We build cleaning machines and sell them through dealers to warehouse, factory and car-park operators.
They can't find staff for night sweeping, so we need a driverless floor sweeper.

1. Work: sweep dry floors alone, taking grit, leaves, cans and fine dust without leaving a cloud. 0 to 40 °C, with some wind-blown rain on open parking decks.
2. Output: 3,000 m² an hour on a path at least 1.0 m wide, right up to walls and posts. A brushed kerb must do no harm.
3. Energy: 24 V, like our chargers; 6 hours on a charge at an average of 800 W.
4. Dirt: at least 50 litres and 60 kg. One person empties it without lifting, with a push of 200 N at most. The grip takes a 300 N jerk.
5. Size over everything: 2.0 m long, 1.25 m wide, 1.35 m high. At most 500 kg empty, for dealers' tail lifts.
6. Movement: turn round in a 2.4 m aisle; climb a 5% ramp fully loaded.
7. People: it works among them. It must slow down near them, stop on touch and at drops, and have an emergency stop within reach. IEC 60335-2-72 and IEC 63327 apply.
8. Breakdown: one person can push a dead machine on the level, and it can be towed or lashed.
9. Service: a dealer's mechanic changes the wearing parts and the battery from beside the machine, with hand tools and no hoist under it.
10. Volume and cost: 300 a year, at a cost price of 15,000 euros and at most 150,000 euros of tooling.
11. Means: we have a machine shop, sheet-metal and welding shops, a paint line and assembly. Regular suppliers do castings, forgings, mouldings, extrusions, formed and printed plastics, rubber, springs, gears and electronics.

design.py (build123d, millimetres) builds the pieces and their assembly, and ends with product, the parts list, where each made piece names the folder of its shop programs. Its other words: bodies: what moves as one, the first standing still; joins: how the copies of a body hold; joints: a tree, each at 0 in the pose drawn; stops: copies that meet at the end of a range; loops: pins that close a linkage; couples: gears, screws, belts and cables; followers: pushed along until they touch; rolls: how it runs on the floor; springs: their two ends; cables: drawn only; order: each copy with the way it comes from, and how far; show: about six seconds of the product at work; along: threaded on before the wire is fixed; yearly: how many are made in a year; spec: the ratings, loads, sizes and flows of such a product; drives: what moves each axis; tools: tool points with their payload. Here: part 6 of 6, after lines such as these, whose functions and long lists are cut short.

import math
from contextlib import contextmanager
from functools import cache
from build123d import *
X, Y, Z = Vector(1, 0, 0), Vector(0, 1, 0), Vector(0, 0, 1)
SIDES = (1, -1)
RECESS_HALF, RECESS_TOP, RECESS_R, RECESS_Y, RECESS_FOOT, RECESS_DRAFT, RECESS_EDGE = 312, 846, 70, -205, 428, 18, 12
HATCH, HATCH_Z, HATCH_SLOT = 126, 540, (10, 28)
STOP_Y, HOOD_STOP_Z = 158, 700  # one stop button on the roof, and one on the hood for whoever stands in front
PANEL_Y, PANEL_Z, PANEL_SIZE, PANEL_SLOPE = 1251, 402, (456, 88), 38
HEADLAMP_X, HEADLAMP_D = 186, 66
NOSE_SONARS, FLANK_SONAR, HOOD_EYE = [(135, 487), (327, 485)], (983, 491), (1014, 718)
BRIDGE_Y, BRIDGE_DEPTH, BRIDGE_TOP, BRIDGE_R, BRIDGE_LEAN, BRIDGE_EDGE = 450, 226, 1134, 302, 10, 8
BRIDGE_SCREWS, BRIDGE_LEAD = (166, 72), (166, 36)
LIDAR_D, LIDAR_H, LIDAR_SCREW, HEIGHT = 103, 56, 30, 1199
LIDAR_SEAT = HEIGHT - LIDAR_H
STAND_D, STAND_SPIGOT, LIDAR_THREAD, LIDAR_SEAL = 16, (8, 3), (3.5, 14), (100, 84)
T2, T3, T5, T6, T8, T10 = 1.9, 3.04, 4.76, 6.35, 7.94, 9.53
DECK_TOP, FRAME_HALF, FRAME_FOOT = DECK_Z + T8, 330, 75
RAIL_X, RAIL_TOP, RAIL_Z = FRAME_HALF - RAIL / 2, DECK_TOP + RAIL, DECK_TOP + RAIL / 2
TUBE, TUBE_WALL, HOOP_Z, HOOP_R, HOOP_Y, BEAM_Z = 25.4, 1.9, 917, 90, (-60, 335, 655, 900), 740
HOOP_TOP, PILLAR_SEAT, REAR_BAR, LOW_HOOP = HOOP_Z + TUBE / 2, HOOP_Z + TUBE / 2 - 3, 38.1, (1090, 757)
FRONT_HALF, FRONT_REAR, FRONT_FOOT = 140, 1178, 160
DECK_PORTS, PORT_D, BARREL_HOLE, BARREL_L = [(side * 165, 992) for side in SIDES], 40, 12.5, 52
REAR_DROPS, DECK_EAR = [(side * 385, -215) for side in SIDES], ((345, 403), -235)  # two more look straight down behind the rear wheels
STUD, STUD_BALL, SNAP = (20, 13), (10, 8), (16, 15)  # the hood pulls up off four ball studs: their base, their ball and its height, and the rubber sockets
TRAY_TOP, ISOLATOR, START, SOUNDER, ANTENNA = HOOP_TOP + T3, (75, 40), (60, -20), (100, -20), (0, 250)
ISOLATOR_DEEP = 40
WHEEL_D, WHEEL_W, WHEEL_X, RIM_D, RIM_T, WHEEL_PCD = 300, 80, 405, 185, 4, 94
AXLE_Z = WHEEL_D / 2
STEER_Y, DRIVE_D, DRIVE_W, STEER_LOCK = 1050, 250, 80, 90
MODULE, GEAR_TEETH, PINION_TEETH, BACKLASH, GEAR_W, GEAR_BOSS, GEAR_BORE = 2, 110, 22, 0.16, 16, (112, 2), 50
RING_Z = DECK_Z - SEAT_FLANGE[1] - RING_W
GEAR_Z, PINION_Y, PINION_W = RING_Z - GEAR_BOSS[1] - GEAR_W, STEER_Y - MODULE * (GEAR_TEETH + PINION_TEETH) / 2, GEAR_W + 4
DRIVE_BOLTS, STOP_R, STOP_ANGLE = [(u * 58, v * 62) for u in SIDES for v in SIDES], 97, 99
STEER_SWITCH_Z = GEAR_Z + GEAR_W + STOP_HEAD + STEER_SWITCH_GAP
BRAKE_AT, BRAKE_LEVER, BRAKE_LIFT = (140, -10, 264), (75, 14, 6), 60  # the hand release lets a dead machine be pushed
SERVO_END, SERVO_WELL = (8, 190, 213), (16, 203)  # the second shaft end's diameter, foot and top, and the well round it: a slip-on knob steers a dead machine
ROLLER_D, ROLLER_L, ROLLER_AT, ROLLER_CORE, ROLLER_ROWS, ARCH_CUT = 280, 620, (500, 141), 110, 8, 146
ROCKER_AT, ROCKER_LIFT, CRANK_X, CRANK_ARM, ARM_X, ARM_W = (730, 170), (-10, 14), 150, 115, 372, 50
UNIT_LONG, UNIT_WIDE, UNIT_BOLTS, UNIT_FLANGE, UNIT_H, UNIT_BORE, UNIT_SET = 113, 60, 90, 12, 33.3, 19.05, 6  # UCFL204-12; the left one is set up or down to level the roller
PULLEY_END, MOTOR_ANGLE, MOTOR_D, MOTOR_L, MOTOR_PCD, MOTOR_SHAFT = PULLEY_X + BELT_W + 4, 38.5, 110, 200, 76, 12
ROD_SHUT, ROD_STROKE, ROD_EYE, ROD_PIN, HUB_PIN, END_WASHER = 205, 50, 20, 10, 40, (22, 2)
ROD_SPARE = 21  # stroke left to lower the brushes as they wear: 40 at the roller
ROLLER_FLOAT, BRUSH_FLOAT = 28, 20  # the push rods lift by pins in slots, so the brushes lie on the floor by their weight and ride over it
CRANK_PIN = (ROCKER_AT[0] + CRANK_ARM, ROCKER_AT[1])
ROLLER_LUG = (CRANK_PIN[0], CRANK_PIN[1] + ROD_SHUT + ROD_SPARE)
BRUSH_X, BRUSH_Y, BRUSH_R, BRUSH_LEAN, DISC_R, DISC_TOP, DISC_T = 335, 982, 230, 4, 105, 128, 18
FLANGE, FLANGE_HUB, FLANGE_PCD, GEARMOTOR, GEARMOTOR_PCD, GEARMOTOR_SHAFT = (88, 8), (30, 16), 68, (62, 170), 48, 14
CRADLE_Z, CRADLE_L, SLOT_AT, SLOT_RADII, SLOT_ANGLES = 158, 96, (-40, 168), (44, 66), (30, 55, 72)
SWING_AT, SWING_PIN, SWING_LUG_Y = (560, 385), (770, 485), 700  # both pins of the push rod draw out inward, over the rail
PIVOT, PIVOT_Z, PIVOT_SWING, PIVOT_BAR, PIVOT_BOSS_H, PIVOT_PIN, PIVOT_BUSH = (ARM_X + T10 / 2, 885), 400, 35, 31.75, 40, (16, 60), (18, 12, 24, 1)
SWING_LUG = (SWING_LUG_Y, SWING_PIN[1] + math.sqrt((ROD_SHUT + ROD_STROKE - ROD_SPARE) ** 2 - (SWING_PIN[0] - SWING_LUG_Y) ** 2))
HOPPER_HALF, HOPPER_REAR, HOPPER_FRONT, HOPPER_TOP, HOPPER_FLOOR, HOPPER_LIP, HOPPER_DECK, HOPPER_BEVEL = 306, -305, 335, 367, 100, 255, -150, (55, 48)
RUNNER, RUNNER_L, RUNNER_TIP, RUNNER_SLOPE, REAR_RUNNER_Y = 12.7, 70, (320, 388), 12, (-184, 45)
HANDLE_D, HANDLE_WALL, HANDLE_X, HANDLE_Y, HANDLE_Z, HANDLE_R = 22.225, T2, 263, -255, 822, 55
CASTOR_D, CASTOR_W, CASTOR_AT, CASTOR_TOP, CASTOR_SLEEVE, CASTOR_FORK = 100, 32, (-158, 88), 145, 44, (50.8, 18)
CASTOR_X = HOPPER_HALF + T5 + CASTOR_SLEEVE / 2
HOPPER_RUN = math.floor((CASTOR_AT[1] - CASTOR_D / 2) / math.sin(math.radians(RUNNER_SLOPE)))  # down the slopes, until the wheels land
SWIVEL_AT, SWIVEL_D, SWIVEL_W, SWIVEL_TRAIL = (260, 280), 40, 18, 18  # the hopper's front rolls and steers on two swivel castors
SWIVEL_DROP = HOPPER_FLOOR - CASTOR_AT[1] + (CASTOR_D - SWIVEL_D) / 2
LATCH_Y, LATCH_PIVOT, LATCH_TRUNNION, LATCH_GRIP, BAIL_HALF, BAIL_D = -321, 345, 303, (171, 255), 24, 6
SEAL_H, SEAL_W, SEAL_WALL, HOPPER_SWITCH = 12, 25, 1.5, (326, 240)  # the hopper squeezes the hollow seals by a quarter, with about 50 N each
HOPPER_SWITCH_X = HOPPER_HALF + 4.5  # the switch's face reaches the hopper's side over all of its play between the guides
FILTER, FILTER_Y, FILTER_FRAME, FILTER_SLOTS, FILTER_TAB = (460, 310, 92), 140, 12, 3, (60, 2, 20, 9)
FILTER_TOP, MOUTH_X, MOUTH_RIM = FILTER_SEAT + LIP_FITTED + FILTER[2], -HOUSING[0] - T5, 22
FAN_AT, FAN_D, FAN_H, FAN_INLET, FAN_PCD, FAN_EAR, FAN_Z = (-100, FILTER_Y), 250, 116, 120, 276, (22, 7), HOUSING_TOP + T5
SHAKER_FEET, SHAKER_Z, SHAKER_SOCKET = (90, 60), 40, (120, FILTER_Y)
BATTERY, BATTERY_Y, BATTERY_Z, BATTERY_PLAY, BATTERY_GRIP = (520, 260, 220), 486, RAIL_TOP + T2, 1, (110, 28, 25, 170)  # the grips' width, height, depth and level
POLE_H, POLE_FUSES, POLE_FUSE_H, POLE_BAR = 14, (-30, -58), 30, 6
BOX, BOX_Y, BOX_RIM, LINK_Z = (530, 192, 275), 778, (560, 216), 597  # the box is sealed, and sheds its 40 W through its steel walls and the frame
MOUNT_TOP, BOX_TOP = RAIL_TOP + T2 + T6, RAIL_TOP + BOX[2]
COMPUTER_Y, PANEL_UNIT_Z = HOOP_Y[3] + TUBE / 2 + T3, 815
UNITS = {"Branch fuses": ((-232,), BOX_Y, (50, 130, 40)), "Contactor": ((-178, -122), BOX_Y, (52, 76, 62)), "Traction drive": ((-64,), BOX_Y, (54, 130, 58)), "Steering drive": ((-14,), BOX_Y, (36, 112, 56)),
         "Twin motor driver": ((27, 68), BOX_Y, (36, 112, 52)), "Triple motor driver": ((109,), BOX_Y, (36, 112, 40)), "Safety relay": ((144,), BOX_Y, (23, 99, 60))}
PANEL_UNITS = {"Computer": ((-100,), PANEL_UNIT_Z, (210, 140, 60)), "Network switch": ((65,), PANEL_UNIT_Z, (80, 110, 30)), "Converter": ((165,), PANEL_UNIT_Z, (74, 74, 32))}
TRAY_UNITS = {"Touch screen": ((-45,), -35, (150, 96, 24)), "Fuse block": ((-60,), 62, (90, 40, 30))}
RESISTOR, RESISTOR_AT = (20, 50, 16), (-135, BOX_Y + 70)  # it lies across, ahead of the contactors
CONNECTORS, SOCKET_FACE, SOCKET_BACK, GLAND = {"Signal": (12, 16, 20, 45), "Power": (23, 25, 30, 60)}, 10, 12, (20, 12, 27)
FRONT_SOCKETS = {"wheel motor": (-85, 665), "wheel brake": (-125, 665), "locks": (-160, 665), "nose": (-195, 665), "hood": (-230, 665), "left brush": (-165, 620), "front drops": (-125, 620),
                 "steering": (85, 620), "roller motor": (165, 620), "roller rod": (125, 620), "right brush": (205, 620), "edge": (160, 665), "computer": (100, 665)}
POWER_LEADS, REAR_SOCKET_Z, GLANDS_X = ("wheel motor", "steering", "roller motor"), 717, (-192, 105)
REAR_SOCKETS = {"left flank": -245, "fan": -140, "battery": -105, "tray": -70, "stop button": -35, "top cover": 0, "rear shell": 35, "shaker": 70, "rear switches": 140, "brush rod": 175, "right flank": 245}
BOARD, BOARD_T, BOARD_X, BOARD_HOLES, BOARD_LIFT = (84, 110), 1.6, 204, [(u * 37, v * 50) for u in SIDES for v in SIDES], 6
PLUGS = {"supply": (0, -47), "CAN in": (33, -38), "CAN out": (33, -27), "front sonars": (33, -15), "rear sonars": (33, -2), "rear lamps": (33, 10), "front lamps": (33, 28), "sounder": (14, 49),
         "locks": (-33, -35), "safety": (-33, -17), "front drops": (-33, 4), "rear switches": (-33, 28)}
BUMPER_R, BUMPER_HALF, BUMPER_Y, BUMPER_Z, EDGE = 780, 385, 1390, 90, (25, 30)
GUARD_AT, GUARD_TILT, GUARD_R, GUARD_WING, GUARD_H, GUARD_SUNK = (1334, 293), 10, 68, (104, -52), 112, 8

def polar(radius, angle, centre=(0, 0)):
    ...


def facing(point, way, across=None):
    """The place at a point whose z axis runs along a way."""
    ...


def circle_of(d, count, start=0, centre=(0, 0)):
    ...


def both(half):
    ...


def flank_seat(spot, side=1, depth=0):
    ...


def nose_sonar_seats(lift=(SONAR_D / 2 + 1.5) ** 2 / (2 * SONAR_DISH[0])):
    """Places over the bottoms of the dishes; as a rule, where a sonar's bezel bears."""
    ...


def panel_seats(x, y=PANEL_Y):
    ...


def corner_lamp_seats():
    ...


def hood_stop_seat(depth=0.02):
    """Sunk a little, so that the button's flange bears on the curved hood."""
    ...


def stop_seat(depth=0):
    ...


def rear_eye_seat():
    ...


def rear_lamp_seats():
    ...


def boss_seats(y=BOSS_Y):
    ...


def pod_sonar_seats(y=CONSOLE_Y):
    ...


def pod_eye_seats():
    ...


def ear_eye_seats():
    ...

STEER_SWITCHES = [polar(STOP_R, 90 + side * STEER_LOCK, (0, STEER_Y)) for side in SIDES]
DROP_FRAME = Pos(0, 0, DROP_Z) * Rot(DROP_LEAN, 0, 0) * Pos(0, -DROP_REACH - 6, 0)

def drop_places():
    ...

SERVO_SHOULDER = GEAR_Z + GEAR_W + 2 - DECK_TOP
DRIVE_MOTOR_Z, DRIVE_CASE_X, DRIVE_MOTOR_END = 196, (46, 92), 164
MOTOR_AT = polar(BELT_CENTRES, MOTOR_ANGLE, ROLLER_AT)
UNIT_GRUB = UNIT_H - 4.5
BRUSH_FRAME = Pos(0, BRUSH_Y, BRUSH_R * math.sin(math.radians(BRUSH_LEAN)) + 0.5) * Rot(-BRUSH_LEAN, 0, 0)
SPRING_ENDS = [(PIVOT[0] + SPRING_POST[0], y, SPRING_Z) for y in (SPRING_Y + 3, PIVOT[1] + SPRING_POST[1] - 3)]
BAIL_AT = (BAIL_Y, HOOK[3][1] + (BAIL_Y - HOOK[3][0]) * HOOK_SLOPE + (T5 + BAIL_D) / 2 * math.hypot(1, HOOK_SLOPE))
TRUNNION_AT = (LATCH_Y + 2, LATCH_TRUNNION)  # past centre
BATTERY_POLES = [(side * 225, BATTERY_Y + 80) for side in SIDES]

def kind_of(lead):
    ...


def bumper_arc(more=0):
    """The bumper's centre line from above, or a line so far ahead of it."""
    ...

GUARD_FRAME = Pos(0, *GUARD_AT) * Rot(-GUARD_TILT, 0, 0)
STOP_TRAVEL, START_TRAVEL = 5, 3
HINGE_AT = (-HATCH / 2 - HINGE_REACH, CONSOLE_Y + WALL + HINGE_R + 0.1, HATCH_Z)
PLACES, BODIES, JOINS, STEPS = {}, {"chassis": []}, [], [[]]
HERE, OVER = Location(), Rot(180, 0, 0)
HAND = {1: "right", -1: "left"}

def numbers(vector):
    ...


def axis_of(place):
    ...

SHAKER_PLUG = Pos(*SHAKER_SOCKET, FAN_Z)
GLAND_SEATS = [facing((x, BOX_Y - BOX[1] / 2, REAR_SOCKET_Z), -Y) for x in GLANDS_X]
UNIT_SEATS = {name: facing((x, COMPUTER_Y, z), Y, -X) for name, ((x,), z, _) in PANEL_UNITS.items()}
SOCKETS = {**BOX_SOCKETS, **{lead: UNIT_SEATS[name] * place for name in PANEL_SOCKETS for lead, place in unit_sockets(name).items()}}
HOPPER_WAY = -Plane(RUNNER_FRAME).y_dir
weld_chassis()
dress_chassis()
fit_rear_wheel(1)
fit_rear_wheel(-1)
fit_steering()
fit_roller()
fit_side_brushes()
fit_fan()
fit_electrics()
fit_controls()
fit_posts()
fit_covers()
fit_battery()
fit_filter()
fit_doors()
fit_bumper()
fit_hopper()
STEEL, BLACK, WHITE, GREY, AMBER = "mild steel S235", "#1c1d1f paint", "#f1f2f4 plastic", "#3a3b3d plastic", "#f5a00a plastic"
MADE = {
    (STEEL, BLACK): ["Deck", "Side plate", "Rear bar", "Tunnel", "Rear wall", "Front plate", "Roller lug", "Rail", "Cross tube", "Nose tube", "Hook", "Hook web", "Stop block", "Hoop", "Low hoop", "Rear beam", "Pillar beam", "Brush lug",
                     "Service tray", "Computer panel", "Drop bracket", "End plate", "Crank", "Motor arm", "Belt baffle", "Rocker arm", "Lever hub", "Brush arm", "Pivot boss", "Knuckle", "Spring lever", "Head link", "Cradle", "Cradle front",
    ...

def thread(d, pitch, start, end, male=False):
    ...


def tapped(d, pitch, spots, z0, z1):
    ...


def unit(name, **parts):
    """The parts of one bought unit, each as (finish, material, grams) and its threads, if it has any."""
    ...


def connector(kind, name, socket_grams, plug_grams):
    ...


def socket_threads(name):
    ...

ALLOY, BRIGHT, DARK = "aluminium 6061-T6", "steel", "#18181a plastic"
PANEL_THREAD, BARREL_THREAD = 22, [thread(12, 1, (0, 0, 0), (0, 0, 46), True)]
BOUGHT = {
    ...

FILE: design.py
    **unit("ball stud 10 with M6 tapped base", Ball_stud=("zinc steel", STEEL, 33, tapped(6, 1, [(0, 0)], 0, STUD[1] - 1.5))),
    **unit("rubber snap socket 16 for ball stud 10", Snap_socket=("black rubber", "rubber EPDM", 2.5)),
    **unit("rubber buffer mount 20 x 20 M6, two tapped holes", Buffer_plate=("zinc steel", STEEL, 5.8, tapped(6, 1, [(0, 0)], 0, 6)), Buffer_rubber=("black rubber", "rubber NR", 5.6)),
    **connector("Signal", "coded M12 connector IP67, 2 to 12 pins, 4 to 16 A", 20, 30),
    **connector("Power", "coded M23 connector IP67, 6 pins of 30 A and 6 for signals", 60, 110),
    **unit("cable gland M20 x 1.5 for cable 10 to 14", Cable_gland=(DARK, "PA6", 11, [thread(GLAND[0], 1.5, (0, 0, 0), (0, 0, -SOCKET_BACK), True)])),
    **unit("lock nut M20 x 1.5", Gland_nut=(DARK, "PA6", 2, tapped(GLAND[0], 1.5, [(0, 0)], 0, 5))),
    **unit("star knob 32 with M6 x 12 stud", Star_knob=(DARK, "PA6", 16, [thread(6, 1, (0, 0, 0), (0, 0, -12), True)])),
    **unit("spacer sleeve 3.2 x 6 x 6", Spacer=("white plastic", "PA6", 0.2)),
    **unit("spacer sleeve 6.4 x 10 x 35", Belt_sleeve=("aluminium", ALLOY, 4)),
    **unit("spacer sleeve 6.4 x 10 x 60", Gear_sleeve=("aluminium", ALLOY, 7)),
    **unit("ribbed end plug for square tube 25.4", Tube_plug=("black rubber", "rubber EPDM", 8)),
    **unit("panel nut M22 x 1.5", Panel_nut=(DARK, "PA6", 2, [thread(PANEL_THREAD, 1.5, (0, 0, 0), (0, 0, 5))])),
    **unit("rubber grommet 32 x 40 for 8 mm plate", Deck_grommet=("black rubber", "rubber EPDM", 11)),
    **unit("rubber grommet 32 x 40 for 3 mm sheet", Tray_grommet=("black rubber", "rubber EPDM", 8)),
    **unit("self-adhesive hollow EPDM D seal 25 x 12, 612 long", Seal=("black rubber", "rubber EPDM", 65)),
    **unit("self-adhesive EPDM strip 40 x 3", Seam_seal=("black rubber", "rubber EPDM", 130)),
    **unit("EPDM strip 24 x 2, adhesive on both faces under the lid's frame", Top_seal=("black rubber", "rubber EPDM", 75)),
    **unit("self-adhesive soft EPDM foam tape 6 x 3", Lid_seal=("black foam", "foam", 2)),
    **unit("EPDM foam ring 84 x 100 x 3", Lidar_seal=("black foam", "foam", 1)),
    **unit("self-adhesive EPDM foam tape 7 x 3", Box_gasket=("black foam", "foam", 6)),
    **unit("self-adhesive EPDM foam tape 10 x 3", Hatch_gasket=("black foam", "foam", 6)),
    **unit("self-adhesive EPDM foam strip 25 x 6, 90 long", Battery_pad=("black foam", "foam", 2)),
    **unit("solid rubber wheel 300 x 80 on a steel rim, 5 holes", Tyre=("black rubber", "rubber", 4000), Rim=(BLACK, STEEL, 2100)),
    **unit("crossed roller bearing 80 x 165 x 22, bolted", Ring_outer=(BRIGHT, "bearing steel 100Cr6", 1479), Ring_inner=(BRIGHT, "bearing steel 100Cr6", 1121)),
    **unit("steering servo motor 24 V 200 W with 40:1 planetary gearbox, absolute encoder and second shaft end", Servo_case=(BLACK, ALLOY, 3300), Servo_hand_end=(BRIGHT, "steel C45", 9),
           Servo_shaft=(BRIGHT, "steel C45", 200, tapped(6, 1, [(0, 0)], SERVO_SHOULDER - PINION_W + 0.5, SERVO_SHOULDER - PINION_W + 14.5))),
    **unit("wheel drive 250 x 80, motor 24 V 750 W, 32:1, with encoder, spring brake and switched hand release", Drive_case=(BLACK, "cast iron", 19000, tapped(8, 1.25, DRIVE_BOLTS, GEAR_Z - 12, GEAR_Z)),
           Drive_wheel=("black rubber", "rubber", 8000), Brake_lever=("#c8201a paint", STEEL, 60)),
    **unit("roller brush 280 x 620, 8 rows", Roller=("#26262a plastic", "PP", 5200)),
    **unit("flange bearing unit UCFL204-12", Unit_housing=("#27456b paint", "cast iron", 388), Unit_ring=(BRIGHT, "bearing steel 100Cr6", 72, [thread(6, 1, (0, UNIT_BORE / 2, UNIT_GRUB), (0, 14.1, UNIT_GRUB))])),
    **unit("DC motor 24 V 500 W 2000 rpm", Roller_motor=(BLACK, STEEL, 7600, tapped(6, 1, circle_of(MOTOR_PCD, 4, 45), 0, 14)), Roller_motor_shaft=(BRIGHT, "steel C45", 70)),
    **unit("timing belt HTD 825-5M-15", Belt=("black rubber", "rubber", 50)),
    **unit("timing pulley HTD 80-5M-15, bore 19.05", Roller_pulley=("aluminium", ALLOY, 570, [thread(6, 1, (0, UNIT_BORE / 2, 3.7), (0, 17, 3.7))])),
    **unit("timing pulley HTD 18-5M-15, bore 12", Motor_pulley=(BRIGHT, "steel C45", 95, [thread(6, 1, (0, MOTOR_SHAFT / 2, 3.7), (0, 12, 3.7))])),
    **unit("linear actuator 24 V 1500 N, stroke 50, self-locking, with end switches and position signal", Push_rod_case=("#8d9094 paint", ALLOY, 950), Push_rod_ram=(BRIGHT, "stainless steel 304", 200)),
    **unit("planetary gear motor 24 V 90 W, 30:1", Brush_motor=(BLACK, STEEL, 2300, tapped(5, 0.8, circle_of(GEARMOTOR_PCD, 4, 45), 0, 10)),
           Brush_motor_shaft=(BRIGHT, "steel C45", 120, tapped(6, 1, [(0, 0)], DISC_TOP + 0.5 - CRADLE_Z - T5, DISC_TOP + 14.5 - CRADLE_Z - T5))),
    **unit("side brush 460, nylon bristles", Brush_disc=("#222325 plastic", "PP", 520), Bristles=("#2e2f31 plastic", "PA6", 750)),
    **unit("pleated polyester panel filter 460 x 310 x 92, 3.5 m2, with foam seal", Filter=("#e4e0d4 plastic", "PET", 3200), Filter_gasket=("black foam", "foam", 18)),
    **unit("centrifugal fan with external-rotor motor 24 V 250 W", Fan_case=(BLACK, STEEL, 4500), Impeller=("aluminium", ALLOY, 600)),
    **unit("vibration motor 24 V 50 W", Shaker_case=("#8d9094 paint", ALLOY, 1500), Shaker_weight=(BRIGHT, STEEL, 130)),
    **unit("lithium iron phosphate battery 24 V 200 Ah with protection board and thermistors", Battery=("#23364f paint", STEEL, 45000, tapped(8, 1.25, [(BATTERY_POLES[1][0], BATTERY_POLES[1][1] - BATTERY_Y)], BATTERY[2], BATTERY[2] + POLE_H))),
    **unit("battery terminal fuse block with 150 A and 60 A fuses", Pole_fuses=("#b8281e plastic", "PBT-GF30", 190)),
    **unit("covered blade fuse block IP65 with 10 A and 3 A fuses and a negative bus", Fuse_block=(DARK, "PBT-GF30", 120)),
    **unit("covered bolt-down fuse block 200 A with 100, 60, 30, 30 and 15 A fuses and a negative bus", Branch_fuses=(DARK, "PBT-GF30", 380)),
    **unit("contactor 24 V 200 A with mirror contact", Contactor=(DARK, "PBT-GF30", 560)),
    **unit("aluminium-housed resistor 3.3 ohm 50 W with thermal cut-out", Precharge_resistor=("aluminium", ALLOY, 35)),
    **unit("traction drive 24 V 90 A with contactor and brake outputs, CAN", Traction_drive=("aluminium", ALLOY, 700)),
    **unit("servo drive 24 V 25 A, CAN", Steering_drive=("aluminium", ALLOY, 350)),
    **unit("twin motor driver 24 V 2 x 40 A, CAN", Twin_motor_driver=("aluminium", ALLOY, 330)),
    **unit("triple motor driver 24 V 3 x 6 A, CAN", Triple_motor_driver=("aluminium", ALLOY, 200)),
    **unit("two-channel safety relay 24 V with three contacts, feedback loop and monitored reset", Safety_relay=("#e8c21a plastic", "PA6", 180)),
    **unit("fanless navigation computer 12 V 45 W IP65 with inertial unit, camera inputs and radio", Computer=("#4a4d52 paint", ALLOY, 1900, socket_threads("Computer"))),
    **unit("Ethernet switch 12 V 4 W IP67 with passive power", Network_switch=(BLACK, STEEL, 260, socket_threads("Network switch"))),
    **unit("potted DC converter 24 V to 12 V 10 A", Converter=("aluminium", ALLOY, 280)),
    **unit("touch screen 6 inch 12 V 4 W IP65", Touch_screen=(DARK, "PC", 380)),
    **unit("push button 22 mm IP65, two make contacts", Start_body=(DARK, "PA6", 25, [thread(PANEL_THREAD, 1.5, (0, 0, 0), (0, 0, -36), True)]), Start_head=("#1f8a3c plastic", "PA6", 3)),
    **unit("panel sounder 22 mm 12 V 85 dB IP65", Sounder=(DARK, "PA6", 20, [thread(PANEL_THREAD, 1.5, (0, 0, 0), (0, 0, -36), True)])),
    **unit("puck antenna for WLAN and mobile radio", Antenna=(DARK, "PC", 60, [thread(PANEL_THREAD, 1.5, (0, 0, 0), (0, 0, -14), True)])),
    **unit("battery isolator switch 24 V 200 A IP65 with key", Isolator_body=(DARK, "PBT-GF30", 210, [thread(PANEL_THREAD, 1.5, (0, 0, -T3), (0, 0, 10), True)]), Isolator_key=("#c8201a plastic", "PA6", 15)),
    **unit("emergency stop button 22 mm, two break contacts", Stop_body=(DARK, "PA6", 40, [thread(PANEL_THREAD, 1.5, (0, 0, 0), (0, 0, -45), True)]), Stop_head=("#c8201a plastic", "PA6", 18)),
    **unit("lidar 12 V 9 W, Ethernet", Lidar_body=("#39443a plastic", "PC", 620, tapped(5, 0.8, [(side * LIDAR_SCREW, 0) for side in SIDES], *LIDAR_THREAD)), Lidar_cap=("aluminium", ALLOY, 210)),
    **unit("ultrasonic sensor head 20 mm, 12 V", Sonar=(DARK, "PBT-GF30", 12)),
    **unit("camera module 18 mm, 12 V", Camera=("#08080a plastic", "PC", 15)),
    **unit("amber LED lamp 20 mm, 12 V 0.5 W", Signal_lamp=(AMBER, "PC", 8)),
    **unit("LED headlamp 66 mm, 12 V 3 W", Headlamp=("#dfe1e4 plastic", "PC", 45, [thread(PANEL_THREAD, 1.5, (0, 0, 0), (0, 0, -14), True)])),
    **unit("inductive proximity switch M12, flush, 12 V, range 3", Proximity_switch=("chrome", "brass C360", 25, BARREL_THREAD)),
    **unit("inductive proximity switch M12, non-flush, 12 V, range 10", Hopper_switch=("chrome", "brass C360", 25, BARREL_THREAD)),
    **unit("laser distance sensor M12, 12 V, range 1 m, switching output", Drop_sensor=("chrome", "brass C360", 25, BARREL_THREAD)),
    **unit("charging socket 24 V 50 A with interlock contact", Socket=("#b8281e plastic", "PC", 150)),
    **unit("concealed torque hinge 0.3 N m", Hinge_leaf=(BLACK, "zinc", 26), Hinge_arm=(BLACK, "zinc", 32)),
    **unit("safety edge 30 x 25, hollow, with contact strip", Safety_edge=("black rubber", "rubber EPDM", 420)),
    **unit("polyurethane roller 100 x 32 with sleeve", Castor_sleeve=("zinc steel", STEEL, 55), Castor_wheel=("#232426 plastic", "TPU", 220)),
    **unit("swivel castor 40 x 18 with stem M8 x 15, 35 kg", Swivel_stem=("zinc steel", STEEL, 32, [thread(8, 1.25, (0, 0, 0), (0, 0, 15), True)]), Swivel_fork=("zinc steel", STEEL, 55), Swivel_wheel=("#232426 plastic", "PA6", 24)),
    **unit("toggle latch with U-bolt, 3200 N", Latch_base=("blackened steel", STEEL, 60), Latch_lever=("blackened steel", STEEL, 190), Latch_grip=("#e8451c plastic", "PVC", 22), Latch_bail=("blackened steel", STEEL, 130)),
}


def joint(name, kind, on, moves, at, axis, span=None, **words):
    return {"name": name, "type": kind, "on": on, "moves": moves, "at": numbers(at), "axis": numbers(axis), **({"range": span} if span else {}), **words}


def drive(name, by, rated, peak, speed, **words):
    return {"joint": name, "by": by, "rated": rated, "peak": peak, "speed": speed, **words}


BRUSH_SEATS = {side: Pos(side * BRUSH_X, 0, 0) * BRUSH_FRAME for side in SIDES}
ROLLER_ROD_X, BRUSH_ROD_X, ROD_RUN = CRANK_X - ROD_EYE / 2, ARM_X - ROD_EYE / 2, (1 - ROD_SPARE, 28)  # down for a worn brush, and lifted
ON_PINS = {"roller float.slide": 0, "brush float.slide": 0}  # off the floor, the brushes' weight keeps each lever against its pin

# Supply rails
#   24 V, 150 A, 35 mm2: battery, main fuse on its plus pole, isolator, two contactors in series. The minus pole goes to the negative bus of the branch fuses. The frame carries no current.
#   24 V, 10 A and 3 A: from the isolator through the fuse block on the service tray to the converter and to the safety relay.
#   24 V, 50 A: the charging socket, through its own 60 A fuse on the plus pole. The charger stays outside, so no mains comes aboard.
#   24 V switched, 111 A rated and 190 A for seconds: behind the contactors. Each drive has a branch fuse and a plus and a minus of its own, and limits each motor's current to what its lead bears.
#     Traction drive, 100 A fuse, 16 mm2: wheel motor (40 A, 88 peak), its brake and its encoder.  Steering drive, 30 A, 4 mm2: servo (11 A, 25 peak) and its encoder.
#     Twin driver 1, 60 A, 10 mm2: roller (26 A, 39 peak) and fan (13 A).  Twin driver 2, 30 A, 4 mm2: side brushes (5 A each, 13 peak).  Triple driver, 15 A, 2.5 mm2: shaker (3 A) and push rods (4 A each).
#   Stop: either stop button (the two are in series), the safety edge or the board opens the safety relay. Its three contacts drop both contactors and cut the coil of the wheel drive's spring brake.
#     Only the start button resets it, and only while both mirror contacts say that the contactors are open. The wheel drive's hand release frees the brake without power; its switch, in the brake's lead, keeps the relay open.
#   Precharge: the first contactor closes alone, and charges the drives' 20 mF through 3.3 ohm across the second (9 A at most, 66 ms a time constant).
#     The second one's coil returns through an output of the traction drive, which closes it after 0.4 s if the rail has passed 90%. The resistor's cut-out ends a start into a short.
#   12 V, 10 A: converter. It feeds the computer (cameras, screen, antenna), the network switch (lidars, fed through their data cables) and the controller board
#     (sonars on a LIN bus, lamps, sounder, start button, lock, drop and hopper switches, charging interlock).
#   CAN runs from the computer through the board and the drives to the battery.
CABLES, LANES, TAKEN = [], {}, {}
FRONT, REAR, TRUNK_Z, RED, BLUE, ORANGE = 1, -1, 880, "#b8281e rubber", "#23539c rubber", "#e07818 rubber"


def cable(d, *way, finish="black rubber"):
    """A cable through corners, which are rounded; a body's name holds for the corners after it."""
    corners, bodies, body_ = [], [], "chassis"
    for item in way:
        if isinstance(item, str):
            body_ = item
        else:
            corners.append(Vector(item))
            bodies.append(body_)
    legs = [b - a for a, b in zip(corners, corners[1:])]
    ways = [leg.normalized() for leg in legs]
    wants = [0, *(5 * d * math.tan(math.radians(a.get_angle(b)) / 2) for a, b in zip(ways, ways[1:])), 0]
    fits = [min(1, (leg.length - 0.5) / max(a + b, 1)) for leg, a, b in zip(legs, wants, wants[1:])]
    stops = [(bodies[0], corners[0], ways[0])]
    for k in range(1, len(legs)):
        run = wants[k] * min(fits[k - 1:k + 1])
        stops += [(bodies[k], corners[k] - ways[k - 1] * run, ways[k - 1]), (bodies[k], corners[k] + ways[k] * run, ways[k])]
    stops.append((bodies[-1], corners[-1], ways[-1]))
    kept = [stop for k, stop in enumerate(stops) if k in (0, len(stops) - 1) or min((stop[1] - other[1]).length for other in (stops[k - 1], stops[-1])) > 2]
    CABLES.append({"d": d, "finish": finish, "through": [[on, [round(v, 1) for v in point], numbers(heading)] for on, point, heading in kept]})


def lane(port, d):
    """The next free place for a cable round the bore of a grommet."""
    radius = PORT_D / 2 - 6 - d / 2
    LANES[port] = LANES.get(port, 0) + math.degrees(2 * math.asin((d / 2 + 0.1) / radius))
    return polar(radius, LANES[port] - math.degrees(math.asin(d / 2 / radius)))


def terminal(name, end, level=LINK_Z):
    """The next free terminal at one end of a unit in the box, or a plug of the board, and the corner above it."""
    if name in PLUGS:
        x, y, z = BOARD_X + PLUGS[name][0], BOX_Y + PLUGS[name][1], MOUNT_TOP + BOARD_LIFT + BOARD_T + 2
    else:
        name, number = (name, 0) if isinstance(name, str) else name
        xs, _, (wide, long, high) = UNITS[name]
        count = TAKEN[name, number, end] = TAKEN.get((name, number, end), -1) + 1
        row, column = divmod(count, columns := max(int(wide / 16), 1))
        x, y, z = xs[number] + 14 * (column - (columns - 1) / 2), BOX_Y + end * (long / 2 - 8 - 12 * row), MOUNT_TOP + high
    return Vector(x, y, z), Vector(x, y, level)


def link(d, source, load, finish="black rubber", end=FRONT):
    """A lead inside the box."""
    cable(d, *terminal(source, end), *terminal(load, -end)[::-1], finish=finish)


def tail(place, deep, more=22):
    """The corners that lead straight into the back of a sensor, lamp or socket."""
    return [(place * Pos(0, 0, -run)).position for run in (deep + more, deep)]


def to_socket(d, source, lead, finish="black rubber"):
    """From a unit in the box to the back of a socket."""
    place = SOCKETS[lead]
    cable(d, *terminal(source, REAR if lead in FRONT_SOCKETS else FRONT, place.position.Z), *tail(place, SOCKET_BACK, 4 * d + 2), finish=finish)


def from_plug(lead, more):
    """The corners that lead straight out of a plug."""
    return tail(SOCKETS[lead] * OVER, SOCKET_FACE + CONNECTORS[kind_of(lead)][3], more)[::-1]


def forward(d, lead, *way, reach=40, **words):
    cable(d, *from_plug(lead, reach), *way, **words)


def under_deck(d, lead, side, z, *way, reach=40, **words):
    """Forward, and down through the deck to a height."""
    (x, y), (u, v) = DECK_PORTS[side < 0], lane(side, d)
    forward(d, lead, (x + u, y + v, RAIL_TOP + 30), (x + u, y + v, z), *way, reach=reach, **words)


def rearward(d, lead, y, *way, z=TRUNK_Z, **words):
    """Out at the rear of the box and up, or round the computer panel, and then along under the hoops to y."""
    start, out = from_plug(lead, 4 * d)
    if lead in REAR_SOCKETS:
        turn = [Vector(out.X, out.Y, z)]
    else:
        turn = [Vector(math.copysign(RAIL_X - HOOP_R + 28, out.X), out.Y, z - 50), Vector(math.copysign(RAIL_X - HOOP_R + 28, out.X), HOOP_Y[3] - 60, z - 30)]
    cable(d, start, out, *turn, (turn[-1].X, y, z), *way, **words)


def through_tray(d, *way):
    """The corners up through the service tray's grommet."""
    u, v = lane("tray", d)
    return [(u, STOP_Y + v, z) for z in (TRUNK_Z, TRAY_TOP + 20)] + list(way)


def tray_unit(name, u):
    """The corners into the front of a unit on the service tray."""
    (x,), y, (_, long, _) = TRAY_UNITS[name]
    return [(x + u, y + long / 2 + run, TRAY_TOP + 20) for run in (24, 0)]


def panel_unit(name, u, v, d):
    """The corners into the face of a unit on the computer panel."""
    return tail(UNIT_SEATS[name] * Pos(u, v, PANEL_UNITS[name][2][2]) * OVER, 0, 5 * d)


def chain(tails):
    for a, b in zip(tails, tails[1:]):
        cable(3, *a[::-1], *b)


DRIVES = {"Traction drive": 9, "Steering drive": 5, ("Twin motor driver", 0): 7, ("Twin motor driver", 1): 5, "Triple motor driver": 4}  # and the diameter of their supply cores


def lay_power():
    (minus_x, pole_y), (plus_x, _), pole_z, foot = *BATTERY_POLES, BATTERY_Z + BATTERY[2] + POLE_H, HOOP_TOP - ISOLATOR_DEEP
    main, charging = ((plus_x, pole_y + y, pole_z + POLE_FUSE_H) for y in POLE_FUSES)
    studs = [[(ISOLATOR[0] + u, ISOLATOR[1] + v, z) for z in (foot - 64, foot)] for u, v in ((-16, 12), (16, 12), (16, -14))]
    cable(GLAND[1], main, (*main[:2], foot - 64), *studs[0], finish=RED)
    for place, source, target, finish in zip(GLAND_SEATS, ("Contactor", "Branch fuses"), (studs[1], [(minus_x, pole_y, 815), (minus_x, pole_y, pole_z)]), (RED, "black rubber")):
        inside, outside_ = ((place * Pos(0, 0, run)).position for run in (-64, 88))
        cable(GLAND[1], *terminal(source, FRONT, REAR_SOCKET_Z), inside, outside_, (outside_.X, outside_.Y, target[0][2]), *target, finish=finish)
    for side, end, finish in zip(SIDES, ((minus_x, pole_y - 9, pole_z), charging), ("black rubber", RED)):
        cable(8, (side * 10, RECESS_Y + 30, HATCH_Z), (side * 10, -110, HATCH_Z), (side * 150, -110, 845), (side * 150, 200, 845), (*end[:2], 845), end, finish=finish)
    link(GLAND[1], "Contactor", ("Contactor", 1), RED, REAR)
    link(GLAND[1], ("Contactor", 1), "Branch fuses", RED, REAR)
    for end in (FRONT, REAR):
        lug = Vector(RESISTOR_AT[0] + end * (RESISTOR[1] / 2 - 6), RESISTOR_AT[1], MOUNT_TOP + RESISTOR[2])
        cable(3, *terminal(("Contactor", 1), end, LINK_Z - 20), (lug.X, lug.Y, LINK_Z - 20), lug, finish=RED)
    link(3, "Traction drive", ("Contactor", 1), end=REAR)
    for name, d in DRIVES.items():
        link(d, "Branch fuses", name, RED, FRONT)
        link(d, "Branch fuses", name, end=REAR)
    for load, end in (("Contactor", FRONT), (("Contactor", 1), REAR), ("Traction drive", REAR)):
        link(4, "Safety relay", load, end=end)
    for a, b in (("CAN out", "Triple motor driver"), *zip(list(DRIVES)[:0:-1], list(DRIVES)[-2::-1]), ("safety", "Safety relay")):
        link(4, a, b, BLUE)
    cable(4, *studs[2][::-1], *through_tray(4, *tray_unit("Fuse block", 38)), finish=RED)
    rearward(4, "tray", 260, *through_tray(4, *tray_unit("Fuse block", 32)))
    edge = RAIL_X - HOOP_R + 34
    into = panel_unit("Converter", -24, 20, 4)
    cable(4, *into[::-1], (edge, into[0].Y, into[0].Z), (edge, HOOP_Y[3] - 60, into[0].Z), (60, 260, TRUNK_Z), *through_tray(4, *tray_unit("Fuse block", 26)), finish=RED)
    for source, load in ((("Converter", 24, 20), ("Network switch", -10, 30)), (("Converter", 0, 20), ("Computer", -60, -36)), (("Network switch", 25, 30), ("Computer", -80, -36))):
        cable(4, *panel_unit(*source, 4)[::-1], *panel_unit(*load, 4))
    forward(6, "computer", (FRONT_SOCKETS["computer"][0], COMPUTER_Y + 140, FRONT_SOCKETS["computer"][1]), *from_plug("box", 25)[::-1], finish=BLUE)
    rearward(4, "battery", BATTERY_Y, (0, BATTERY_Y - 85, 770), (0, BATTERY_Y - 85, pole_z), z=770, finish=BLUE)


def lay_sockets():
    traction, steering, first, second, third = DRIVES
    for d, source, lead in ((11, traction, "wheel motor"), (8, steering, "steering"), (9, first, "roller motor"), (6, first, "fan"), (6, second, "right brush"), (6, second, "left brush")):
        to_socket(d, source, lead, ORANGE)
    for source, leads in {traction: ("wheel brake", "battery"), third: ("roller rod", "brush rod", "shaker"), "Safety relay": ("wheel brake", "edge", "stop button", "tray"), "Branch fuses": ("tray",),
                          "supply": ("computer",), "CAN in": ("computer",), "locks": ("locks",), "front drops": ("front drops",), "front lamps": ("nose", "hood"), "front sonars": ("nose", "right flank", "left flank"),
                          "rear lamps": ("top cover",), "rear sonars": ("rear shell",), "rear switches": ("rear switches", "rear shell"), "safety": ("tray",), "sounder": ("tray",)}.items():
        for lead in leads:
            to_socket(3, source, lead)
    cable(3, *tail(SOCKETS["stop button"], SOCKET_BACK, 14)[::-1], *tail(SOCKETS["hood"], SOCKET_BACK, 14), finish=RED)  # puts the hood's stop button in series with the roof's


def lay_motors():
    for d, lead, y, z in ((11, "wheel motor", -8, 296), (6, "wheel brake", 8, 308)):
        forward(d, lead, (-7, STEER_Y + y, FRONT_SOCKETS[lead][1]), (-7, STEER_Y + y, 560), "fork", (-8, STEER_Y + y, z), (DRIVE_CASE_X[0], STEER_Y + y, z), finish=ORANGE)
    forward(8, "steering", (0, PINION_Y + 82, DECK_TOP + 172), (0, PINION_Y + 42, DECK_TOP + 172), reach=56, finish=ORANGE)
    end = ARM_X - MOTOR_L - 12
    under_deck(9, "roller motor", 1, 330, (70, 890, 330), "rocker", (end - 90, *MOTOR_AT), (end, *MOTOR_AT), finish=ORANGE)
    under_deck(5, "roller rod", 1, 295, (90, 900, 295), "roller rod", (90, ROLLER_LUG[0] - 38, 295), (ROLLER_ROD_X - 18, ROLLER_LUG[0] - 38, 295))
    for side, seat_ in BRUSH_SEATS.items():
        under_deck(6, f"{HAND[side]} brush", side, 350, (side * 210, 890, 330), f"{HAND[side]} head", *tail(seat_ * facing((0, 0, CRADLE_Z + 140), Y), GEARMOTOR[0] / 2 - 2, 50))
    rod_top = PLACES["Push rod case"][1] * Pos(0, 40, 24)
    rearward(5, "brush rod", 535, (BRUSH_ROD_X - 40, 535, 775), "brush rod", *tail(rod_top, 0, 75), z=775)
    rearward(6, "fan", 280, (*FAN_AT, TRUNK_Z), (*FAN_AT, FAN_Z + FAN_H))
    rearward(4, "shaker", 280, *tail(SHAKER_PLUG * OVER, SOCKET_FACE + CONNECTORS["Signal"][3], 50), z=790)
    level = FILTER_TOP + T5 + SHAKER_Z
    cable(4, *tail(SHAKER_PLUG, SOCKET_BACK, FAN_Z - SOCKET_BACK - level)[::-1], (33, FILTER_Y, level))

def lay_sensors():
    for x, y in STEER_SWITCHES:
        forward(3, "locks", (x, y, 540), (x, y, STEER_SWITCH_Z + BARREL_L))
    for place in drop_places():
        side = round(math.copysign(1, place.position.X))
        under_deck(3, "front drops", side, 340, *tail(place * DROP_FRAME * OVER, 36 + T3 / 2))
    side_x = FRAME_HALF + 60
    rearward(3, "rear switches", 480, (side_x - 30, 380, 760), (side_x, 380, 560), (side_x, HOPPER_SWITCH[0], 440), (side_x, *HOPPER_SWITCH), (HOPPER_SWITCH_X + BARREL_L, *HOPPER_SWITCH))
    for x, y in REAR_DROPS:
        rearward(3, "rear switches", -110, (0.75 * x, -130, 830), (0.9 * x, -130, 700), (x, -130, 520), (x, y, 490), (x, y, DECK_TOP + 30))
    rearward(3, "rear shell", -130, (0, -130, HATCH_Z + 16), (0, RECESS_Y + 30, HATCH_Z + 16))
    rearward(4, "stop button", 260, *through_tray(4, tail(stop_seat(), 45)[1]), finish=RED)
    forward(4, "hood", *tail(hood_stop_seat(), 45), finish=RED)
    for spot in (START, SOUNDER):
        rearward(3, "tray", 100, (spot[0] + 70, 60, 860), (*spot, 860), (*spot, TRAY_TOP - 36), z=860)
    rearward(5, "screen", 500, (-60, 260, TRUNK_Z), *through_tray(5, *tray_unit("Touch screen", 55)))
    rearward(3, "antenna", 500, (*ANTENNA, TRUNK_Z), (*ANTENNA, TRAY_TOP - 14))
    arm_x = FRONT_HALF + 22
    edge_y = BUMPER_Y - BUMPER_R + math.sqrt((BUMPER_R + (TUBE + EDGE[0]) / 2) ** 2 - FRONT_HALF ** 2)
    under_deck(4, "edge", 1, 345, (arm_x, 1165, 345), (arm_x, 1165, 122), (arm_x, 1300, 122), (FRONT_HALF, edge_y, 122), (FRONT_HALF, edge_y, BUMPER_Z + EDGE[1] / 2))
    under_deck(5, "low lidar", -1, 345, (-arm_x, 1165, 345), (-arm_x, 1165, 212), (-arm_x, 1250, 212), (-130, 1250, 239), (-92, 1250, 239), (-70, 1254, 208), (0, 1270, 208), *tail(GUARD_FRAME * Pos(0, LIDAR_SCREW, 0), GUARD_SUNK, 70), reach=25)
    leg, lead_y, lidar_y = BRIDGE_LEAD[0], BRIDGE_Y + BRIDGE_LEAD[1], BRIDGE_Y + LIDAR_SCREW
    rearward(5, "roof lidar", 560, (leg + 16, lead_y, TRUNK_Z), (leg + 16, lead_y, 950), (leg, lead_y, 990), (leg, lead_y, 1050), (100, lead_y, 1100), (40, lidar_y, 1116), (0, lidar_y, 1116), (0, lidar_y, LIDAR_SEAT), finish=BLUE)
    for side, eye, ear, headlamp in zip(SIDES, pod_eye_seats(), ear_eye_seats(), panel_seats(HEADLAMP_X)):
        forward(3, "hood cameras", *tail(eye, 18, 80), reach=16)
        forward(3, "hood cameras", *tail(flank_seat(HOOD_EYE, side), 18), reach=16)
        rearward(3, "roof cameras", 590, *tail(ear, 18, 110))
        forward(3, "nose", (side * 230, 1226, 540), (side * 230, 1226, PANEL_Z), *tail(headlamp, 14, 14))
        lamps = [tail(place, 20) for place in corner_lamp_seats() if place.position.X * side > 0]
        forward(3, "hood", (side * 240, 1130, 620), *lamps[-1])
        chain(lamps)
        rearward(3, f"{HAND[side]} flank", 590, (side * 330, 590, 760), (side * 330, 630, 745), (side * 330, 630, 560), (side * 392, 700, 520), (side * 392, 800, 540), (side * 372, 935, 570), *tail(flank_seat(FLANK_SONAR, side), 14), z=760)
    rearward(3, "rear camera", -120, *tail(rear_eye_seat(), 18, 40))
    lamps = [tail(place, 20) for place in rear_lamp_seats()[::-1]]
    rearward(3, "top cover", -110, *lamps[0])
    chain(lamps)
    sonars = [tail(place, 14) for place in sorted(nose_sonar_seats(), key=lambda place: place.position.X)]
    forward(3, "nose", (-260, 1130, 540), *sonars[0])
    chain(sonars)
    sonars = [tail(place, 14, -170 - 14 - place.position.Y) for place in sorted(boss_seats() + pod_sonar_seats(), key=lambda place: -place.position.X)]
    rearward(3, "rear shell", -120, *sonars[0])
    chain([sonars[0], sonars[1]])
    cable(3, *sonars[1][::-1], (0, -150, 480), *sonars[2])
    chain([sonars[2], sonars[3]])


lay_power()
lay_sockets()
lay_motors()
lay_sensors()


product = {
    "name": "Driverless floor sweeper",
    "yearly": 300,
    "pieces": {**{name: {"folder": name.lower().replace(" ", "_"), "material": material, "finish": finish} for (material, finish), names in MADE.items() for name in names}, **BOUGHT},
    "bodies": BODIES,
    "joins": JOINS,
    "joints": [
        *(joint(f"{HAND[side]} wheel", "hinge", "chassis", f"{HAND[side]} wheel", (side * WHEEL_X, 0, AXLE_Z), -X) for side in SIDES),
        joint("steering", "hinge", "chassis", "fork", (0, STEER_Y, RING_Z), Z, both(STEER_LOCK)),
        joint("pinion", "hinge", "chassis", "pinion", (0, PINION_Y, GEAR_Z), Z),
        joint("servo rotor", "hinge", "chassis", "servo rotor", (0, PINION_Y, DECK_TOP + SERVO_WELL[1]), Z),  # the gearbox between it and the pinion is inside the bought motor
        joint("drive wheel", "hinge", "fork", "drive wheel", (0, STEER_Y, DRIVE_D / 2), -X),
        joint("brake release", "hinge", "fork", "brake lever", Vector(BRAKE_AT) + Y * STEER_Y, X, (0, BRAKE_LIFT), holds_by=["Drive case-1", "Brake lever-1"]),
        joint("roller lift", "hinge", "chassis", "rocker", (0, *ROCKER_AT), -X),
        joint("roller float", "turn-slide", "rocker", "roller ram", (CRANK_X, *CRANK_PIN), Z, {"slide": (0, ROLLER_FLOAT)}, about=numbers(X), holds_by="load"),
        joint("roller ram", "slide", "roller ram", "roller rod", (ROLLER_ROD_X, *CRANK_PIN), Z, ROD_RUN, after=ON_PINS),
        joint("roller", "hinge", "rocker", "roller", (0, *ROLLER_AT), X),
        joint("roller motor", "hinge", "rocker", "roller motor", (ARM_X, *MOTOR_AT), X),
        joint("brush lift", "hinge", "chassis", "swing", (0, *SWING_AT), X),
        joint("brush float", "turn-slide", "swing", "brush ram", (ARM_X, *SWING_PIN), -Z, {"slide": (0, BRUSH_FLOAT)}, about=numbers(X), holds_by="load"),
        joint("brush ram", "slide", "brush ram", "brush rod", (BRUSH_ROD_X, *SWING_PIN), (Vector(0, *SWING_PIN) - Vector(0, *SWING_LUG)).normalized(), ROD_RUN, after=ON_PINS),
        *(joint(f"{HAND[side]} swing", "hinge", "swing", f"{HAND[side]} head", (side * PIVOT[0], PIVOT[1], PIVOT_Z), Z * side, (0, PIVOT_SWING)) for side in SIDES),
        *(joint(f"{HAND[side]} brush", "hinge", f"{HAND[side]} head", f"{HAND[side]} brush", (seat_ * Pos(0, 0, DISC_TOP)).position, axis_of(seat_) * side) for side, seat_ in BRUSH_SEATS.items()),
        joint("fan", "hinge", "chassis", "impeller", (*FAN_AT, FAN_Z + 100), Z),
        joint("shaker", "hinge", "chassis", "shaker", (0, FILTER_Y, FILTER_TOP + T5 + SHAKER_Z), Y),
        joint("hopper", "slide", "chassis", "hopper", (0, *RUNNER_TIP), HOPPER_WAY, (0, HOPPER_RUN), comes_out=True, after={"latch": 85, "bail": 100}, holds_by=["Latch bail-1", "Hook-1"]),  # unlatched, it runs down on its wheels, and from there rolls out level
        *(joint(f"{HAND[side]} castor", "hinge", "hopper", f"{HAND[side]} castor", (side * CASTOR_X, *CASTOR_AT), X) for side in SIDES),
        *(joint(f"{HAND[side]} swivel", "hinge", "hopper", f"{HAND[side]} swivel", (side * SWIVEL_AT[0], SWIVEL_AT[1], HOPPER_FLOOR), Z) for side in SIDES),
        *(joint(f"{HAND[side]} swivel wheel", "hinge", f"{HAND[side]} swivel", f"{HAND[side]} swivel wheel", (side * SWIVEL_AT[0], SWIVEL_AT[1] - SWIVEL_TRAIL, HOPPER_FLOOR - SWIVEL_DROP), X) for side in SIDES),
        joint("latch", "hinge", "hopper", "latch lever", (0, LATCH_Y, LATCH_PIVOT), -X, (0, 85), holds_by="hand"),  # a hand holds it open; shut, it holds itself 2.6 past centre
        joint("bail", "hinge", "latch lever", "bail", (0, *TRUNNION_AT), X, (-5, 110)),
        joint("hatch", "hinge", "chassis", "hatch", HINGE_AT, -Z, (0, 90), holds_by=["Hinge leaf-1", "Hinge arm-1"]),
        joint("stop button", "slide", "chassis", "stop head", stop_seat().position, -axis_of(stop_seat()), (0, STOP_TRAVEL), holds_by=["Stop body-1", "Stop head-1"]),
        joint("front stop button", "slide", "chassis", "front stop head", hood_stop_seat().position, -axis_of(hood_stop_seat()), (0, STOP_TRAVEL), holds_by=["Stop body-2", "Stop head-2"]),
        joint("start button", "slide", "chassis", "start head", (*START, TRAY_TOP), -Z, (0, START_TRAVEL), holds_by=["Start body-1", "Start head-1"]),
        joint("isolator", "hinge", "chassis", "isolator key", (*ISOLATOR, HOOP_TOP), Z, (0, 90), holds_by=["Isolator body-1", "Isolator key-1"])],
    "stops": [{"joint": f"{HAND[side]} swing", "at": at, "between": [f"Spring lever-{k}", f"Brush arm-{k}"]} for k, side in enumerate(SIDES, 1) for at in (0, PIVOT_SWING)],
    "springs": [{"copy": f"Swing spring-{k}", **{word: [body_, numbers((side * x, y, z))] for word, body_, (x, y, z) in zip(("from", "to"), ("swing", f"{HAND[side]} head"), SPRING_ENDS)}} for k, side in enumerate(SIDES, 1)],
    "loops": [{"between": [body_, "chassis"], "at": [x, *lug], "axis": [1, 0, 0]} for body_, x, lug in (("roller rod", ROLLER_ROD_X, ROLLER_LUG), ("brush rod", BRUSH_ROD_X, SWING_LUG))],
    "couples": [{"follows": "pinion", "drive": "steering", "ratio": -GEAR_TEETH / PINION_TEETH, "between": ["Pinion-1", "Steering gear-1"]},
                {"follows": "roller motor", "drive": "roller", "between": ["Motor pulley-1", "Roller pulley-1"], "belt": "Belt-1"}],
    "followers": [{"joint": "bail", "between": ["Latch bail-1", "Hook-1"], "toward": -1}],
    "drives": [drive("drive wheel", ["Drive case-1", "Drive wheel-1"], 66, 145, 560, brake=True),
               drive("steering", ["Servo case-1", "Servo shaft-1"], 105, 235, 90),
               drive("roller", ["Roller motor-1", "Roller motor shaft-1"], 10, 15, 2700),
               drive("roller ram", ["Push rod case-1", "Push rod ram-1"], 1500, 1500, 7, brake=True),  # the brake of both push rods is their self-locking screw
               drive("brush ram", ["Push rod case-2", "Push rod ram-2"], 1500, 1500, 7, brake=True),
               drive("right brush", ["Brush motor-1", "Brush motor shaft-1"], 7, 18, 600),
               drive("left brush", ["Brush motor-2", "Brush motor shaft-2"], 7, 18, 600),
               drive("fan", ["Fan case-1", "Impeller-1"], 0.9, 2, 15000),
               drive("shaker", ["Shaker case-1", "Shaker weight-1"], 0.15, 0.4, 18000)],
    "tools": [{"on": "Hopper pan-1", "at": [0, 0, HOPPER_FLOOR + T2], "payload_kg": 60}],
    "rolls": {"along": [0, 1, 0], "wheels": [["right wheel", "Tyre-1"], ["left wheel", "Tyre-2"], ["drive wheel", "Drive wheel-1"]], "driven_by": "drive wheel"},
    "cables": CABLES,
    "order": STEPS[0],
    "show": [{"move": {"roller ram": ROD_RUN[1], "brush ram": ROD_RUN[1], **ON_PINS}, "seconds": 0.8},
             {"light": True, "move": {"roller ram": 0, "brush ram": 0, **ON_PINS, "fan": 720}, "seconds": 0.8},
             {"move": {"drive wheel": 360, "roller": 1440, "right brush": 540, "left brush": 540, "fan": 3600}, "seconds": 2.4, "steady": True},
             {"move": {"steering": 60, "roller": 1800, "right brush": 720, "left brush": 720}, "seconds": 0.8},
             {"move": {"steering": -60, "roller": 2160, "right brush": 900, "left brush": 900}, "seconds": 1},
             {"move": {"steering": 0, "shaker": 1080}, "seconds": 0.6}],
    "spec": {"size": [None, 1706, HEIGHT], "grams": 395000, "volts": 24, "watts": 800, "run_hours": 6,
             "loads": [{"on": "Handle-1", "newtons": 300, "way": [0, -1, 0], "at": [0, HANDLE_Y, HANDLE_Z]}, {"on": "Hook-1", "newtons": 1600, "way": [0, 0, -1], "at": numbers((0, *BAIL_AT))},
                       {"on": "Bumper bar-1", "newtons": 1160, "way": [0, -1, 0], "at": numbers(bumper_arc() @ 0.01)}]},
}
